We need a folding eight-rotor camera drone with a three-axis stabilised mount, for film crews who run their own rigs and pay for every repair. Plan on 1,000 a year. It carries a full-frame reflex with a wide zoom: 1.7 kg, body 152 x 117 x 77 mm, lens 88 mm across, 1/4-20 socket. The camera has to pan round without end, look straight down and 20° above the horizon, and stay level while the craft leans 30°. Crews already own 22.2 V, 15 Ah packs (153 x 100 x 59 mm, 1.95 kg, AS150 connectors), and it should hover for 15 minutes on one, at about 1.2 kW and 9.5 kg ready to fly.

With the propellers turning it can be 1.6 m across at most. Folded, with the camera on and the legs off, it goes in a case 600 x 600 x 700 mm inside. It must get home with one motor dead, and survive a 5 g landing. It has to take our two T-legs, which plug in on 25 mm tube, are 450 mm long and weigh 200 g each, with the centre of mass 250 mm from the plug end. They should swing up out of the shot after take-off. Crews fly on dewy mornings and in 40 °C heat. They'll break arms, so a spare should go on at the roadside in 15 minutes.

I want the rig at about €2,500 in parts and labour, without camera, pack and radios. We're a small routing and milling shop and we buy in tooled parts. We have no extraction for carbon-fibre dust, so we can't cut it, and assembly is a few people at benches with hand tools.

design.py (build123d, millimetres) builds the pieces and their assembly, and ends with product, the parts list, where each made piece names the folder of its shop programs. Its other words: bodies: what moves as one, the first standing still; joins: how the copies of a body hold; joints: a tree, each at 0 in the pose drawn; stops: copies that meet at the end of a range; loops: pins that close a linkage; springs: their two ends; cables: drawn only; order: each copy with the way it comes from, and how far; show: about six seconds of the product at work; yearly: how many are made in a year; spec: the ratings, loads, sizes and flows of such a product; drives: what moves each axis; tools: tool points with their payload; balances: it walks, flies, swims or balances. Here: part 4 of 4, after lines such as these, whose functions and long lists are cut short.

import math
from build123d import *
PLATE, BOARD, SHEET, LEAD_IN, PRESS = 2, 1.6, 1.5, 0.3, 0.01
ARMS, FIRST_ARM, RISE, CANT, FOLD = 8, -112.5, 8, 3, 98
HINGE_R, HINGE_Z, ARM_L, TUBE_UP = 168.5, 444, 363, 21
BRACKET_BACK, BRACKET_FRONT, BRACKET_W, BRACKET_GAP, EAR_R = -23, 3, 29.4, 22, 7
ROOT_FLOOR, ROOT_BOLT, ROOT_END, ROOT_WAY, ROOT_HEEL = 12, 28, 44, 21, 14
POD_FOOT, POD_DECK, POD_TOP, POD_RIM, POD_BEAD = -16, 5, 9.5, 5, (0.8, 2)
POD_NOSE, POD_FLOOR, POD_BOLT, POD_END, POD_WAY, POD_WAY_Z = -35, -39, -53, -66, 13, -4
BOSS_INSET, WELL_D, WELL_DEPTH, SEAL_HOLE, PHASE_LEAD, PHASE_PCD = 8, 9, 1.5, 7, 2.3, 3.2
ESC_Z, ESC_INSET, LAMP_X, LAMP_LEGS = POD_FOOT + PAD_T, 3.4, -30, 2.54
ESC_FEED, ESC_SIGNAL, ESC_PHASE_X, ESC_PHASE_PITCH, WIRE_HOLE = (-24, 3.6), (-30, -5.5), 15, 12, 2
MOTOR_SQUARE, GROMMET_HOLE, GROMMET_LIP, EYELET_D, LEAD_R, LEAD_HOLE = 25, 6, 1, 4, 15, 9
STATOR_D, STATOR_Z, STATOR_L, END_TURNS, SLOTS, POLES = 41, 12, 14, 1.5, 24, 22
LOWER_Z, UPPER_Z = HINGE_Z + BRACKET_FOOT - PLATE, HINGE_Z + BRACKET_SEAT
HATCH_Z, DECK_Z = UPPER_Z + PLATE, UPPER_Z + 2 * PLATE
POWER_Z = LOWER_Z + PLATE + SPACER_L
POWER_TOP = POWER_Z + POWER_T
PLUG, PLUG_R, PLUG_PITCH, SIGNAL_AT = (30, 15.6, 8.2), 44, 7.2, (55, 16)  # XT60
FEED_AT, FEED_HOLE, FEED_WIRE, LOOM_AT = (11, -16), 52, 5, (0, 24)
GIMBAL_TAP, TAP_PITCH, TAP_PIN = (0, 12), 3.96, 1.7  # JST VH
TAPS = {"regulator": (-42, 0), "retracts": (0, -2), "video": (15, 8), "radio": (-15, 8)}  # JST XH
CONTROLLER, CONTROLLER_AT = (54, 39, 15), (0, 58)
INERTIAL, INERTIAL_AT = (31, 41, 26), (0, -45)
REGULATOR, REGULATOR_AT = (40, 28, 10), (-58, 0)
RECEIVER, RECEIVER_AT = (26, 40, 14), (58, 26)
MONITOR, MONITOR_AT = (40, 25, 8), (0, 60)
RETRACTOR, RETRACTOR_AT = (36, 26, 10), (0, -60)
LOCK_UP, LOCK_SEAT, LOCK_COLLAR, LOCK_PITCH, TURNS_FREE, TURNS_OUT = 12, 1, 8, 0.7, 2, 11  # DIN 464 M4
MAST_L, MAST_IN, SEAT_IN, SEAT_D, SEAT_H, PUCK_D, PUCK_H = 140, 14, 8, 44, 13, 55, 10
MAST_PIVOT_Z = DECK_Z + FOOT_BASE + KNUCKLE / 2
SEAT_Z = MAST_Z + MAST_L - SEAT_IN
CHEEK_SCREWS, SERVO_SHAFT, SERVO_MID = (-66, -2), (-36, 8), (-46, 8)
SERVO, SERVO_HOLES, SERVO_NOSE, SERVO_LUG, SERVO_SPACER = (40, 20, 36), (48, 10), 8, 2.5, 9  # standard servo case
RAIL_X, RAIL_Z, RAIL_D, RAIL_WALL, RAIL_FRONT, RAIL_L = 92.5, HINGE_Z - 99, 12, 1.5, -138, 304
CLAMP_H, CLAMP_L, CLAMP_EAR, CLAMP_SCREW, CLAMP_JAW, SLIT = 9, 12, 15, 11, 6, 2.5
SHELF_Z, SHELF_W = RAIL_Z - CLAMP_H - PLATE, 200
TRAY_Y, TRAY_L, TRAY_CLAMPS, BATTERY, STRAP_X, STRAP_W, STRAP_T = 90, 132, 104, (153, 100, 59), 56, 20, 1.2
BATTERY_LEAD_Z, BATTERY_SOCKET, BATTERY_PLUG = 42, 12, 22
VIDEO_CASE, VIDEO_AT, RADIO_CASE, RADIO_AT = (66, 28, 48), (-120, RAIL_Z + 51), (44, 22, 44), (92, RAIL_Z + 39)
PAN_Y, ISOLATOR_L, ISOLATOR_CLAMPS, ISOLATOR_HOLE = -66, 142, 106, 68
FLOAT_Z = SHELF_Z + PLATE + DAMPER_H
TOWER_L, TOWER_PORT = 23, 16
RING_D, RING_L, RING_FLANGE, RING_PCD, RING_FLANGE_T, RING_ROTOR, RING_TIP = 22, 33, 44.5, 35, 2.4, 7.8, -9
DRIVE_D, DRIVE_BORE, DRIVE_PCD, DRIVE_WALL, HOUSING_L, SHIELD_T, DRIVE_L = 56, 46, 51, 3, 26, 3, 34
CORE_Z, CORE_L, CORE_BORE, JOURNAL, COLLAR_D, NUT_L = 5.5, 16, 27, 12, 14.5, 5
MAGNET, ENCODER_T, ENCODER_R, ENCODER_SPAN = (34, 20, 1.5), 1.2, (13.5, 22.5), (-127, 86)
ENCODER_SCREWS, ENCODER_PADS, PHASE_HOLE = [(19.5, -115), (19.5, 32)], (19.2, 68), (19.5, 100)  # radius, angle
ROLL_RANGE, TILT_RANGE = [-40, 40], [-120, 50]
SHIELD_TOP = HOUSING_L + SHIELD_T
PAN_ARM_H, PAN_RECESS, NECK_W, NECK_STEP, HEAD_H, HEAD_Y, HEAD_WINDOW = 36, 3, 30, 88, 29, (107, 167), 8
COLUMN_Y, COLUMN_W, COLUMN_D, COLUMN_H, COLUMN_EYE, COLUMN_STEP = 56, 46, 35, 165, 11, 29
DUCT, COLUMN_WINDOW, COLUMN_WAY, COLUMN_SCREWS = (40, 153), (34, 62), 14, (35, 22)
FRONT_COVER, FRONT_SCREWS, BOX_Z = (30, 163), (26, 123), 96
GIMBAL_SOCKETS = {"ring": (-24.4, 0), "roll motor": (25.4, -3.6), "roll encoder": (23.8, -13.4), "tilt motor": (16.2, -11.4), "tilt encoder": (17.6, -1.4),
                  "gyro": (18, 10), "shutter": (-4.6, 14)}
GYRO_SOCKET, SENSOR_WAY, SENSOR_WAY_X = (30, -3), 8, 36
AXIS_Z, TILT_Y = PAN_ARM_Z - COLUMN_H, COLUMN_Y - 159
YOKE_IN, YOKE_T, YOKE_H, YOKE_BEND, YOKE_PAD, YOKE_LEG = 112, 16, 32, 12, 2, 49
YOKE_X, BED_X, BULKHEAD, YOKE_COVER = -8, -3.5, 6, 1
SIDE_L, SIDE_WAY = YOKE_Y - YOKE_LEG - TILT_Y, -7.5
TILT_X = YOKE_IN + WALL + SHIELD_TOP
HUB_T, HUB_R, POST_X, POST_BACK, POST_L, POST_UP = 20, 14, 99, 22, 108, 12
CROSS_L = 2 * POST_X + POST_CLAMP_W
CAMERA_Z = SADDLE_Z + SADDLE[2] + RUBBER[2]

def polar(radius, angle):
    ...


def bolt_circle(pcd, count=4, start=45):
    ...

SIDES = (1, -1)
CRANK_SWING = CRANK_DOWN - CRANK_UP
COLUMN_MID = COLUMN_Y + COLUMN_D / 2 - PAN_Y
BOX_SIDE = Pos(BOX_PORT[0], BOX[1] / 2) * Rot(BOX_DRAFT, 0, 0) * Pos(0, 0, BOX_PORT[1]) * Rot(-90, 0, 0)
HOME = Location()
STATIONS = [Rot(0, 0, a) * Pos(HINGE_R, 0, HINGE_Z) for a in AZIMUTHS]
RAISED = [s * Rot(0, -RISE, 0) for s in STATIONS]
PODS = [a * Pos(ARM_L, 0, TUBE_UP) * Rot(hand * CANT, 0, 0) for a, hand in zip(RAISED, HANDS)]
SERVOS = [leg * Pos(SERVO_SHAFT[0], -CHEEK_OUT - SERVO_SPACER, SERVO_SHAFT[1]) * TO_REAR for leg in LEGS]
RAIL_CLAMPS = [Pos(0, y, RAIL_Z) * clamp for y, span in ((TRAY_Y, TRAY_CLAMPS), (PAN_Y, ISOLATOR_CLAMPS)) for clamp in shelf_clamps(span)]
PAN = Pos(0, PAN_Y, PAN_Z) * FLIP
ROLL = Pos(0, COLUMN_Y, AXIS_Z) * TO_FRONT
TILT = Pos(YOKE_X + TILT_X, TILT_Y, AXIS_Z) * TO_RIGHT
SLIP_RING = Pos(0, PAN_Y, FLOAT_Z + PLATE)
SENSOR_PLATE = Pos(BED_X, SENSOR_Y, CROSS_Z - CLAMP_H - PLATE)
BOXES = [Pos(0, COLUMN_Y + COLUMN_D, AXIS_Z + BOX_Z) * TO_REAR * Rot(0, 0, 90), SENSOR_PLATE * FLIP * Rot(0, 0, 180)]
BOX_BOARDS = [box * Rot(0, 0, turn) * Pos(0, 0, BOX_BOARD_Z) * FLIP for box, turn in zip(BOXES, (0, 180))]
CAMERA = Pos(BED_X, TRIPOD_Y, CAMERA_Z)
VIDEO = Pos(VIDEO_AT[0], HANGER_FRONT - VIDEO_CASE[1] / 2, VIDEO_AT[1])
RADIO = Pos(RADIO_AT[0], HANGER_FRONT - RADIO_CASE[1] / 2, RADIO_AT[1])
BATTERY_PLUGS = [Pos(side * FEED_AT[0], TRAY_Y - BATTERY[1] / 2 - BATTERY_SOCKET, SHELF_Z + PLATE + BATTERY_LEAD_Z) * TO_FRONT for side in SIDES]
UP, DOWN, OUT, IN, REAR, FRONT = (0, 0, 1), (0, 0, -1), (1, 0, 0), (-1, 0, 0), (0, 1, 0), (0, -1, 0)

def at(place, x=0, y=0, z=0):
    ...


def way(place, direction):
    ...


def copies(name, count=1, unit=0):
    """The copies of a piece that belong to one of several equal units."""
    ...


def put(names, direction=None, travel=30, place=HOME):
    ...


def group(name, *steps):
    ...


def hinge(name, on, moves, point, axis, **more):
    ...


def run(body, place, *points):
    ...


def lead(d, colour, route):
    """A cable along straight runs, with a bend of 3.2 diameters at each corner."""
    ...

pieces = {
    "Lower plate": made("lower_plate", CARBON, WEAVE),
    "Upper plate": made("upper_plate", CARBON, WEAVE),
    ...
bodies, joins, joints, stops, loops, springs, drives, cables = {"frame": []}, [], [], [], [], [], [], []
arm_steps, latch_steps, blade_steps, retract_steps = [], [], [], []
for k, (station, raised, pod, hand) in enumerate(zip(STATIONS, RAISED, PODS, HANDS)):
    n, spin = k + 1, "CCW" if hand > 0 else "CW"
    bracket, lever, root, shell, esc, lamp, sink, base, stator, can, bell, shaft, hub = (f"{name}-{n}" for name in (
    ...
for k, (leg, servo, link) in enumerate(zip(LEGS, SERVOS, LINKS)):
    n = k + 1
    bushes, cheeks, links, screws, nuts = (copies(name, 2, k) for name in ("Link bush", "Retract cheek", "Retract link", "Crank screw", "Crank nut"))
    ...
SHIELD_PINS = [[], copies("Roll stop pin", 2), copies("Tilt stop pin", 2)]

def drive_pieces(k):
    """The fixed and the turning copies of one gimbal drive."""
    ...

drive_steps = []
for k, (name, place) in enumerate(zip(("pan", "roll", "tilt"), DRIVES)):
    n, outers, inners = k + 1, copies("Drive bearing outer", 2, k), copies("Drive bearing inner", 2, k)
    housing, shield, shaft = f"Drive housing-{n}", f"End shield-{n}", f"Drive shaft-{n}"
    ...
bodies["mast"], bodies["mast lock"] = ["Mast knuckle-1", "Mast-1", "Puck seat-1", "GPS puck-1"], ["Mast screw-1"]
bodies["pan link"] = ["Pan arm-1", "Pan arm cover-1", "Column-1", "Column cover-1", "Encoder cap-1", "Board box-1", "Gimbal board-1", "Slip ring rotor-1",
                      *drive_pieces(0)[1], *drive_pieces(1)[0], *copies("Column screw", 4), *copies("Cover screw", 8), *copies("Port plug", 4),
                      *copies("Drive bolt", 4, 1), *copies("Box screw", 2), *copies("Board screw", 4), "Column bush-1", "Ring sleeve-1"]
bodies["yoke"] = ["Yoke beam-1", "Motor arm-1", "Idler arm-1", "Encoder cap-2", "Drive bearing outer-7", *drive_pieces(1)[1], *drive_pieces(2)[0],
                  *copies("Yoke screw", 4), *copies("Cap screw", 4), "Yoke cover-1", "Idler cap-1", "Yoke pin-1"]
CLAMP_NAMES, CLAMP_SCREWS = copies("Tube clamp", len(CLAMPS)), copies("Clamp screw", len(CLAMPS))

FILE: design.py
bodies["cradle"] = ["Camera plate-1", "Idler shaft-1", "Drive bearing inner-7", "Trim weight-1", "Weight pin-1", "Camera pad-1", "Sensor plate-1", "Board box-2",
                    "Gyro board-1", "Camera screw-1", "Camera-1", "Lens-1", "Lens glass-1", "Lens hood-1", *drive_pieces(2)[1], *copies("Flange screw", 4, 3),
                    *(c for name in ("Cradle hub", "Post", "Post pin", "Post clamp", "Post screw", "Cross tube") for c in copies(name, 2)),
                    *CLAMP_NAMES, *CLAMP_SCREWS, *copies("Box screw", 2, 1), *copies("Board screw", 4, 1), "Tilt pin-1", "Port plug-5",
                    "Post collar-1", "Collar pin-1", "Lens rest-1", *copies("Rest screw", 2), "Lens strap-1"]
joints += [hinge("mast fold", "frame", "mast", [0, 0, MAST_PIVOT_Z], REAR, range=[0, 90], holds_by=["Mast screw-1", "Mast foot-1"], after={"mast lock": 360 * TURNS_FREE}),
           {"name": "mast lock", "type": "screw", "on": "mast", "moves": "mast lock", "at": [0, 0, MAST_PIVOT_Z + LOCK_UP], "axis": FRONT, "pitch": LOCK_PITCH,
            "range": [0, 360 * TURNS_OUT], "comes_out": True},
           hinge("pan", "frame", "pan link", at(PAN, z=SHIELD_TOP), UP),
           hinge("roll", "pan link", "yoke", at(ROLL, z=SHIELD_TOP), FRONT, range=ROLL_RANGE),
           hinge("tilt", "yoke", "cradle", at(TILT, z=SHIELD_TOP), IN, range=TILT_RANGE)]
stops += [{"joint": "mast fold", "at": angle, "between": ["Mast knuckle-1", "Mast foot-1"]} for angle in (0, 90)]
for name, angles, pin, fixed in (("roll", ROLL_RANGE, "Yoke pin-1", SHIELD_PINS[1]), ("tilt", TILT_RANGE, "Tilt pin-1", SHIELD_PINS[2])):
    stops += [{"joint": name, "at": angle, "between": [pin, other]} for angle, other in zip(angles, fixed)]
RAILS, SHELF_CLAMPS = ["Rail-2", "Rail-2", "Rail-1", "Rail-1"], copies("Rail clamp", len(RAIL_CLAMPS))
joins += [*([clamp, tube, "clamp"] for clamp, tube in zip(CLAMP_NAMES, ["Cross tube-1"] * 2 + ["Cross tube-2"] * 4)),
          *([clamp, rail, "clamp"] for clamp, rail in zip(copies("Rail hanger", 4) + SHELF_CLAMPS, RAILS * 3)), ["Tray bar-1", "Battery tray-1", "glue"],
          *([cap, f"Rail-{i // 2 + 1}", "press"] for i, cap in enumerate(copies("Rail cap", 4))),
          *([module, "Hatch-1", "glue"] for module in ("Flight controller-1", "Inertial unit-1", "Regulator-1", "Receiver-1")),
          *([damper, plate, "snap"] for damper in copies("Damper", 12) for plate in ("Fixed plate-1", "Floating plate-1")),
          *([plug, "Battery-1", "press"] for plug in ("Battery plug-1", "Battery socket-1")), *([strap, "Battery-1", "tie"] for strap in copies("Battery strap", 2)),
          *([strap, "Battery tray-1", "tie"] for strap in copies("Battery strap", 2)),
          *([plug, wall, "snap"] for plug, wall in zip(copies("Port plug", 5), ["Column-1"] * 3 + copies("Board box", 2))),
          *([tube, clamp, "glue"] for tube in copies("Cross tube", 2) for clamp in copies("Post clamp", 2)),
          *(join for n in (1, 2) for join in ([f"Post-{n}", f"Cradle hub-{n}", "glue"], [f"Post pin-{n}", f"Cradle hub-{n}", "press"], [f"Post clamp-{n}", f"Post-{n}", "clamp"])),
          ["Mast-1", "Mast knuckle-1", "glue"], ["Mast-1", "Puck seat-1", "glue"], ["GPS puck-1", "Puck seat-1", "glue"],
          ["Video transmitter-1", "Rail hanger-1", "glue"], ["Cable tie-1", "Video transmitter-1", "tie"], ["Short tie-1", "Video transmitter-1", "tie"],
          ["Data radio-1", "Rail hanger-3", "glue"], ["Cell monitor-1", "Lower plate-1", "glue"], ["Retract controller-1", "Lower plate-1", "glue"],
          ["Ring sleeve-1", "Slip ring rotor-1", "press"], ["Ring sleeve-1", "Drive shaft-1", "press"], ["Cable bush-4", "Pan tower-1", "press"],
          ["Drive bearing inner-7", "Idler shaft-1", "press"], ["Idler cap-1", "Idler arm-1", "press"],
          ["Yoke pin-1", "Yoke beam-1", "press"], ["Yoke cover-1", "Yoke beam-1", "glue"],
          ["Weight pin-1", "Trim weight-1", "press"], ["Collar pin-1", "Post collar-1", "press"],
          ["Lens strap-1", "Lens-1", "tie"], ["Lens strap-1", "Camera plate-1", "tie"],
          ["Tilt pin-1", "Cradle hub-1", "press"], ["Feed grommet-1", "Lower plate-1", "snap"],
          ["Column bush-1", "Column-1", "press"], ["Camera pad-1", "Camera plate-1", "glue"]]
# Every screw in a metal thread without a lock nut, but for the two knurled ones, and each ring nut is set with medium thread locker; not listed as joins

order = [
    put("Lower plate-1"), put("Feed grommet-1", UP), put(copies("Rail hanger", 4), DOWN), put(copies("Hanger screw", 8), UP, 12),
    *retract_steps, put(copies("Cheek screw", 8), UP, 12),
    put(copies("Hinge bracket", ARMS), UP), put(copies("Frame screw", 16), DOWN, 12), put(copies("Pillar", 4), UP), put(copies("Pillar screw", 4), DOWN, 12),
    put("Upper plate-1", UP, 40), put(copies("Frame screw", 16, 1), UP), put(["Cell monitor-1", "Retract controller-1"], DOWN),
    group("power", put("Power board-1"), put(copies("Arm plug", ARMS), UP, 10)),
    put(copies("Board spacer", 4), UP, 60), put("@power", UP, 60), put(copies("Board spacer", 4, 1), UP, 60), put("Power cover-1", UP, 50),
    put(copies("Power bolt", 4), UP), put(copies("Power nut", 4), DOWN, 12),
    *arm_steps, *latch_steps,
    group("deck", put("Hatch-1"), put("Mast foot-1", UP), put(copies("Foot screw", 2), DOWN, 12)),
    put("@deck", UP, 40), put(copies("Hatch screw", 4), UP),
    group("whole mast", put("Mast knuckle-1"), put("Mast-1", UP), put("Puck seat-1", UP), put("GPS puck-1", UP)),
    put("@whole mast", UP), put("Mast bolt-1", FRONT, 25), put("Mast washer-1", REAR, 12), put("Mast nut-1", REAR, 12), put("Mast screw-1", FRONT, 15),
    put(["Flight controller-1", "Inertial unit-1", "Regulator-1", "Receiver-1"], UP),
    *drive_steps,
    group("pinned hub", put("Cradle hub-1"), put("Tilt pin-1", OUT, 10)),
    group("idler", put("Idler shaft-1"), put(["Drive bearing outer-7", "Drive bearing inner-7"], IN, 15)),
    group("whole yoke", put("Idler arm-1"), put("@idler", OUT, 20),
          put("Yoke beam-1", REAR), put("@tilt drive", FRONT), put(copies("Yoke screw", 4), UP, 12), put("Encoder cap-2", OUT), put(copies("Cap screw", 4), OUT),
          put("@pinned hub", IN, 10), put("Cradle hub-2", OUT, 10), put(copies("Flange screw", 4, 2), IN), put(copies("Flange screw", 4, 3), OUT),
          put(copies("Post", 2), DOWN), put("Post pin-1", IN, 25), put("Post pin-2", OUT, 25), put("Yoke pin-1", REAR, 25),
          put("Yoke cover-1", DOWN), put("Idler cap-1", IN, 10)),
    *(group(f"box {k + 1}", put(f"Board box-{k + 1}"), put(board, DOWN, 30, BOXES[k]), put(copies("Board screw", 4, k), DOWN, 30, BOXES[k]),
            put(f"Port plug-{k + 4}", UP, 10, BOXES[k] * BOX_SIDE))
      for k, board in enumerate(("Gimbal board-1", "Gyro board-1"))),
    group("whole column", put("Column-1"), put("@roll drive", FRONT), put("Encoder cap-1", REAR),
          put(copies("Drive bolt", 4, 1), REAR, 35), put(["Port plug-1", "Port plug-2"], IN, 10), put("Port plug-3", OUT, 10), put("Column bush-1", UP)),
    *(group(name, put(plate), put(copies("Rail clamp", 4, k), UP), put(copies("Shelf screw", 4, k), DOWN, 12))
      for k, (name, plate) in enumerate((("rear shelf", "Battery tray-1"), ("front shelf", "Fixed plate-1")))),

    group("isolator", put("Floating plate-1"), put(["Slip ring-1", "Slip ring rotor-1"], UP), put(copies("Slip ring screw", 3), UP, 20),
          put(copies("Slip ring nut", 3), DOWN, 25), put("Ring sleeve-1", DOWN), put("Pan tower-1", DOWN), put("Cable bush-4", FRONT, 50),
          put("@pan drive", DOWN), put(copies("Drive bolt", 4), UP, 35), put(copies("Damper", 12), DOWN, 10), put("@front shelf", DOWN, 70)),
    put("@rear shelf", DOWN), put("Tray bar-1", DOWN), put("@isolator", DOWN, 60), put(copies("Rail", 2), FRONT, RAIL_L + 10),
    put(["Rail cap-1", "Rail cap-3"], FRONT, 15), put(["Rail cap-2", "Rail cap-4"], REAR, 15), put(copies("Rail screw", 4) + copies("Pinch screw", 8), DOWN, 20),
    # The gimbal's leads are threaded with bare crimped contacts, which are then clipped into their keyed housings; box and covers go on last
    put("Pan arm-1", DOWN), put(copies("Flange screw", 4), DOWN, 45), put("@whole column", DOWN), put(copies("Column screw", 4), UP, 40),
    put("@whole yoke", FRONT, 20), put(copies("Flange screw", 4, 1), FRONT, 25),
    group("camera saddle", put("Camera plate-1"), put("Lens rest-1", UP), put(copies("Rest screw", 2), DOWN, 12)),
    group("camera bed", put("Sensor plate-1"), put(CLAMP_NAMES[4:], UP), put("Cross tube-2", OUT, CROSS_L), put(CLAMP_SCREWS[4:], DOWN, 20),
          put("@box 2", DOWN), put(copies("Box screw", 2, 1), UP), put(CLAMP_NAMES[2], OUT, 95), put(CLAMP_NAMES[3], IN, 95), put("@camera saddle", UP),
          put(CLAMP_NAMES[:2], REAR, 60), put("Cross tube-1", OUT, CROSS_L), put(CLAMP_SCREWS[:4], UP, 25), put("Camera pad-1", UP),
          put("Post clamp-1", OUT, 20), put("Post clamp-2", IN, 20)),
    put("@camera bed", DOWN, 65), put("Post screw-1", OUT, 20), put("Post screw-2", IN, 20),
    put(["Trim weight-1", "Post collar-1"], DOWN, 35), put("Weight pin-1", IN), put("Collar pin-1", OUT),
    put("@box 1", REAR), put(copies("Box screw", 2), FRONT, 45), put("Column cover-1", FRONT, 40), put(copies("Cover screw", 4, 1), FRONT, 10),
    put("Pan arm cover-1", DOWN, 10), put(copies("Cover screw", 4), DOWN, 10),
    {"put": ["Camera-1", "Lens-1", "Lens glass-1", "Lens hood-1"], "path": [[0, 0, 16], [0, -150, 0]]}, put("Camera screw-1", DOWN, 60),
    {"put": ["Lens strap-1"], "in_place": "threaded"},
    put(["Video transmitter-1", "Data radio-1"], FRONT, 60), *({"put": [tie], "in_place": "tied"} for tie in ("Cable tie-1", "Short tie-1")),
    put("Battery-1", REAR, 160), {"put": copies("Battery strap", 2), "in_place": "threaded"},
    *blade_steps, put(["Battery plug-1", "Battery socket-1"], FRONT, 12),
]

# Supply rails
#   22.2 V, 180 A peak: battery, AS150 plug and socket (pulling them is the hard stop), 8 AWG leads, power board.
#   22.2 V, 23 A peak, fused at 40 A, to each arm: XT60, 16 AWG pair through hinge and tube, 40 A speed controller, three phase leads, stator.
#     Throttle: flight controller, loom, power board, signal lead of each arm. The speed controller lights the lamp,
#     holds the motor to 25 A by its shunt, and stops a stalled or hot bridge, or the motor if its signal fails.
#   22.2 V, 5 A peak, fused at 6.3 A: slip ring (four 2 A circuits each way), gimbal board; its three bridges feed the pan, roll and tilt stators
#     (1.7 A peak each on a full pack, through 2 A contacts), and its optocoupler works the camera's remote release.
#     The pan motor and its encoder stand on the frame's side, so their leads come back through the slip ring: 8 + 3 + 4 + command + 2 video = 18 circuits.
#   22.2 V, each on its own fuse and keyed plug: regulator (3 A), retract controller (3 A), video transmitter (1 A), data radio (1 A).
#   5 V, 3 A: regulator, flight controller, and from it the inertial unit, GPS, receiver and cell monitor.
#   6 V, 8 A: retract controller, both servos (2.5 A each when stalled).
#   3.3 V, 0.1 A: gimbal board to the three encoders and the gyro.
# There are no brakes and no stop button: the pilot disarms by radio, and on the ground the flight controller disarms if the radio fails.
# The pack has no cut-off, which would drop the craft:
# the cell monitor reads its balance lead, and the flight controller lands on a low cell.
PLUG_END, PLUG_Z = PLUG_R + PLUG[0] - HINGE_R, POWER_TOP + PLUG[2] / 2 - HINGE_Z
SLACK, SLACK_Z = 29, -6  # the leads' bight between the plates, which a folding arm draws out
for k, (station, raised, pod) in enumerate(zip(STATIONS, RAISED, PODS)):
    arm, board = f"arm {k + 1}", ESC_Z + BOARD
    for colour, y in (("red", ESC_FEED[1]), ("black", -ESC_FEED[1])):
        cables.append(lead(3, colour, run("frame", station, (PLUG_END, y, PLUG_Z), (PLUG_END + 10, y, PLUG_Z), (PLUG_END + 33, y - SLACK, SLACK_Z), (BRACKET_BACK - 14, y, 16))
                           + run(arm, raised, (ROOT_FLOOR, y, TUBE_UP - 4), (ROOT_END, y, TUBE_UP - 4))
                           + run(arm, pod, (POD_END, y, -2), (ESC_FEED[0], y, -2), (ESC_FEED[0], y, board))))
    x, y = SIGNAL_AT[0] - HINGE_R, SIGNAL_AT[1]
    cables.append(lead(1.6, "orange", run("frame", station, (x, y, POWER_TOP - HINGE_Z), (x, y, 20), (PLUG_END + 33, -SLACK, 20), (BRACKET_BACK - 14, 0, 20))
                       + run(arm, raised, (ROOT_FLOOR, 0, TUBE_UP - 4), (ROOT_END, 0, TUBE_UP - 7))
                       + run(arm, pod, (POD_END, -3, -6.8), (POD_FLOOR, -3, -6.8), (*ESC_SIGNAL, -6.8), (*ESC_SIGNAL, board))))
    # The phase leads cross the pod, so that the board comes out on them to be soldered and to free the motor's screws
    for i, (x, y) in zip((-1, 0, 1), bolt_circle(PHASE_PCD, 3, -120)):
        winding, pad = (x - LEAD_R, y), (ESC_PHASE_X, i * ESC_PHASE_PITCH)
        cables.append(lead(PHASE_LEAD, "black", run(arm, pod, (*winding, STATOR_Z - END_TURNS), (*winding, board + 7.6), (*pad, board + 7.6), (*pad, board))))

RING_TOP, VIDEO_IN, RADIO_IN = FLOAT_Z + PLATE + RING_L, VIDEO_CASE[0] / 2, -RADIO_CASE[0] / 2
BELOW, DECK, RING = Pos(0, 0, POWER_Z), Pos(0, 0, DECK_Z), Pos(0, PAN_Y, RING_TOP)
FLIGHT = Pos(*CONTROLLER_AT, DECK_Z + 8)
FLIGHT_X, FLIGHT_Y = CONTROLLER[0] / 2, CONTROLLER[1] / 2
GEAR, GEAR_X, GEAR_Y = Pos(*RETRACTOR_AT, LOWER_Z - 4), RETRACTOR[0] / 2, RETRACTOR[1] / 2
for side, colour, plug in zip(SIDES, ("red", "black"), BATTERY_PLUGS):
    x = side * FEED_AT[0]
    cables.append(lead(6, colour, run("frame", plug, (0, 0, BATTERY_PLUG)) + run("frame", HOME, (x, FEED_AT[1], plug.position.Z), (x, FEED_AT[1], POWER_Z))))
    tap = (side * TAP_PITCH / 2, GIMBAL_TAP[1])
    cables.append(lead(3, colour, run("frame", BELOW, (*tap, 0), (*tap, -30)) + run("frame", RING, (5 * side, 0, 22), (5 * side, 0, 0))))
cables += [
    lead(4, "red", run("frame", BELOW, (*TAPS["radio"], 0), (*TAPS["radio"], -28), (-58, -70, -62), (-48, -118, -60), (-12, -118, -38), (28, -116, -40))
         + run("frame", RADIO, (RADIO_IN - 22, 0, -6), (RADIO_IN, 0, -6))),
    lead(4, "red", run("frame", BELOW, (*TAPS["video"], 0), (*TAPS["video"], -28), (46, -60, -56), (36, -108, -50), (-20, -106, -46))
         + run("frame", VIDEO, (VIDEO_IN + 26, 0, -14), (VIDEO_IN, 0, -14))),
    lead(2.5, "black", run("frame", RING, (-6, -5, 0), (-6, -5, 16)) + run("frame", VIDEO, (VIDEO_IN + 30, 6, 0), (VIDEO_IN, 6, 8))),
    lead(3.5, "black", run("frame", HOME, (*LOOM_AT, POWER_TOP), (*LOOM_AT, POWER_TOP + 14)) + run("frame", FLIGHT, (0, 52, -24), (0, 52, 0), (0, FLIGHT_Y, 0))),
    lead(2.5, "red", run("frame", HOME, (*TAPS["regulator"], POWER_TOP), (*TAPS["regulator"], POWER_TOP + 16))
         + run("frame", DECK * Pos(*REGULATOR_AT), (-46, 0, -14), (-46, 0, 4), (-REGULATOR[0] / 2, 0, 4))),
    lead(2.5, "black", run("frame", DECK * Pos(*REGULATOR_AT), (0, REGULATOR[1] / 2, 4), (0, 46, 4)) + run("frame", FLIGHT, (-FLIGHT_X, -12, -4))),
    lead(2.5, "black", run("frame", DECK * Pos(*INERTIAL_AT), (-INERTIAL[0] / 2, 0, 8), (-28, 0, 8)) + run("frame", FLIGHT, (-22, -FLIGHT_Y - 12, 0), (-22, -FLIGHT_Y, 0))),
    lead(2, "black", run("frame", DECK * Pos(*RECEIVER_AT), (-RECEIVER[0] / 2, 16, 8)) + run("frame", FLIGHT, (FLIGHT_X, -16, 0))),
    lead(2, "white", run("mast", Pos(0, 0, SEAT_Z), (0, SEAT_D / 2 + 2, SEAT_H), (0, SEAT_D / 2 + 2, 7), (0, 3.7, -6), (0, 3.7, -105))
         + run("frame", DECK, (0, 10, 8)) + run("frame", FLIGHT, (0, -FLIGHT_Y, 0))),
    lead(2, "black", run("frame", FLIGHT, (21, -FLIGHT_Y, -4)) + run("frame", DECK, (21, -70, 4), (8, -104, 4), (8, -104, -64)) + run("frame", RING, (0, 0, 22), (0, 0, 0))),
    lead(2, "black", run("frame", FLIGHT, (24, -FLIGHT_Y, -4)) + run("frame", DECK, (24, -70, 4), (13, -110, 4), (13, -110, -56))
         + run("frame", RADIO, (RADIO_IN - 14, 0, 14), (RADIO_IN, 0, 14))),
    lead(2.5, "red", run("frame", BELOW, (*TAPS["retracts"], 0), (*TAPS["retracts"], -20)) + run("frame", GEAR, (0, GEAR_Y + 12, 0), (0, GEAR_Y, 0))),
    lead(2, "black", run("frame", FLIGHT, (18, -FLIGHT_Y, -4)) + run("frame", DECK, (18, -70, 4), (3, -100, 4)) + run("frame", GEAR, (3, -40, 0), (3, -GEAR_Y, 0))),
]
for side, servo in zip(SIDES, SERVOS):
    tail = SERVO_MID[0] - SERVO_SHAFT[0] - SERVO[0] / 2
    for colour, core in (("black", -1.3), ("red", 0), ("orange", 1.3)):
        cables.append(lead(1.2, colour, run("frame", servo, (tail, -core, -22), (tail - 18, -core, -22))
                           + run("frame", GEAR, (side * (GEAR_X + 16), 0, core), (side * GEAR_X, 0, core))))
PACK, CELLS = Pos(36, TRAY_Y - BATTERY[1] / 2, SHELF_Z + PLATE + BATTERY_LEAD_Z), Pos(*MONITOR_AT, LOWER_Z - 5)
cables += [lead(3.5, "white", run("frame", PACK, (0, 0, 0), (0, -18, 0)) + run("frame", CELLS, (36, -38, 0), (36, 0, 0), (MONITOR[0] / 2, 0, 0))),
           lead(2.5, "black", run("frame", CELLS, (16, MONITOR[1] / 2, 0), (16, 56, 0)) + run("frame", FLIGHT, (16, 58, 0), (16, FLIGHT_Y, 0)))]

PHASES, PADS = polar(*PHASE_HOLE), polar(*ENCODER_PADS)
WINDING, DUCT_DEEP, BEAM_MID = CORE_Z - END_TURNS, -COLUMN_D / 2, DRIVE_L + YOKE_PAD + YOKE_T / 2
DRIVE_LEADS = [("motor", 2, PHASES, WINDING), ("encoder", 1.6, PADS, -ENCODER_T)]


def from_socket(name, depth):
    """From a socket of the gimbal board forward into the column's duct."""
    x, y = GIMBAL_SOCKETS[name]
    return run("pan link", BOX_BOARDS[0], (x, y, BOARD)) + run("pan link", ROLL, (y, BOX_Z - x, depth))


def through_yoke(u, v):
    """Down the column, through the roll shaft, along the beam and into the motor arm; u and v set the leads side by side."""
    x, z = YOKE_X + YOKE_IN + YOKE_T / 2 + u, BEAM_MID + 1 - u
    return (run("pan link", ROLL, (u, DUCT[0] + 6, DUCT_DEEP + v), (u, v, DUCT_DEEP + v))
            + run("yoke", ROLL, (u, v, z), (x - 12, SIDE_WAY + v, z), (x, SIDE_WAY + v, z + 12), (x, SIDE_WAY + v, COLUMN_Y - TILT_Y - 46 - u)))


for name, d, (x, y), z in DRIVE_LEADS:
    lane = math.copysign(1.1, x)
    cables.append(lead(d, "black", run("frame", PAN, (x, y, z), (lane, PHASES[1], -TOWER_PORT), (lane, DRIVE_D, -TOWER_PORT))
                       + run("frame", RING, (lane, -DRIVE_D, 10), (lane, -7, 10), (lane, -7, 0))))
    cables.append(lead(d, "black", from_socket(f"roll {name}", -8) + run("pan link", ROLL, (x, DUCT[0] + 6, -8), (x, y, -8), (x, y, z))))
    cables.append(lead(d, "black", from_socket(f"tilt {name}", DUCT_DEEP) + through_yoke(1.1, lane) + run("yoke", TILT, (x, 42, -7.5), (x, y, -7.5), (x, y, z))))
PAN_DUCT, HUB_END = DRIVE_L + PAN_ARM_H - 15, DRIVE_L + HUB_T + 8
cables += [
    lead(4.2, "black", from_socket("ring", DUCT_DEEP) + run("pan link", PAN, (-0.8, -COLUMN_MID, PAN_DUCT), (-0.8, 0, PAN_DUCT)) + run("pan link", SLIP_RING, (-0.8, 0, RING_TIP))),
    lead(1.6, "black", from_socket("gyro", DUCT_DEEP) + through_yoke(-1.1, -1.1) + run("yoke", TILT, (-1, 39, -10), (-1, 0, -10))
         + run("cradle", TILT, (-1, 0, HUB_END)) + run("cradle", SENSOR_PLATE, (TILT_X - HUB_END, CLAMP_SCREW, 11), (SENSOR_WAY_X, CLAMP_SCREW, 11), (SENSOR_WAY_X, CLAMP_SCREW, -3))
         + run("cradle", BOX_BOARDS[1], (*GYRO_SOCKET, BOARD + 6), (*GYRO_SOCKET, BOARD))),
    lead(1.6, "black", run("pan link", SLIP_RING, (2.1, 0, RING_TIP)) + run("pan link", PAN, (2.1, 0, PAN_DUCT), (3, -COLUMN_MID, PAN_DUCT))
         + through_yoke(-1.1, 1.1) + run("yoke", TILT, (1, 39, -10), (1, 0, -10)) + run("cradle", TILT, (1, 0, HUB_END), (1, 34, HUB_END))
         + run("cradle", CAMERA, (65, 2, AXIS_Z + 1 - CAMERA_Z))),
    lead(1.2, "black", from_socket("shutter", DUCT_DEEP) + through_yoke(-2.3, 0) + run("yoke", TILT, (0, 39, -8), (0, 1.8, -8))
         + run("cradle", TILT, (0, 1.8, HUB_END - 2), (-10, 34, HUB_END - 2)) + run("cradle", CAMERA, (65, 2, AXIS_Z - 12 - CAMERA_Z))),
]


def flying(turns, seconds, legs=0, **gimbal):
    rotors = {f"rotor {k + 1}": 360 * turns for k in range(ARMS)}
    return {"move": {**rotors, "retract 1": legs, "retract 2": legs, **gimbal}, "seconds": seconds, "steady": True}


product = {
    "name": "Folding camera octocopter",
    "yearly": 1000,
    "pieces": pieces, "bodies": bodies, "joins": joins, "joints": joints, "stops": stops, "loops": loops, "springs": springs,
    "drives": drives, "cables": cables, "order": order,
    "tools": [{"on": "Camera plate-1", "at": [0, TILT_Y, AXIS_Z], "payload_kg": 1.7}],
    "balances": True,
    "show": [flying(3, 1.5, CRANK_SWING, pan=60, tilt=-45, roll=20), flying(6, 1.5, pan=-60, tilt=25, roll=-25),
             flying(10, 2, pan=180, tilt=-80, roll=0), flying(13, 1.5, pan=360, tilt=0, roll=0)],
    # Loads: a rotor's full thrust, and an arm in a 5 g landing
    "spec": {"grams": 9500, "volts": 22.2, "watts": 1200, "run_hours": 0.25,
             "loads": [{"on": "Motor pod-1", "newtons": 25, "way": way(PODS[0], UP), "at": at(PODS[0], z=POD_DECK)},
                       {"on": "Motor pod-1", "newtons": 14, "way": DOWN, "at": at(PODS[0], z=POD_DECK)}]},
}
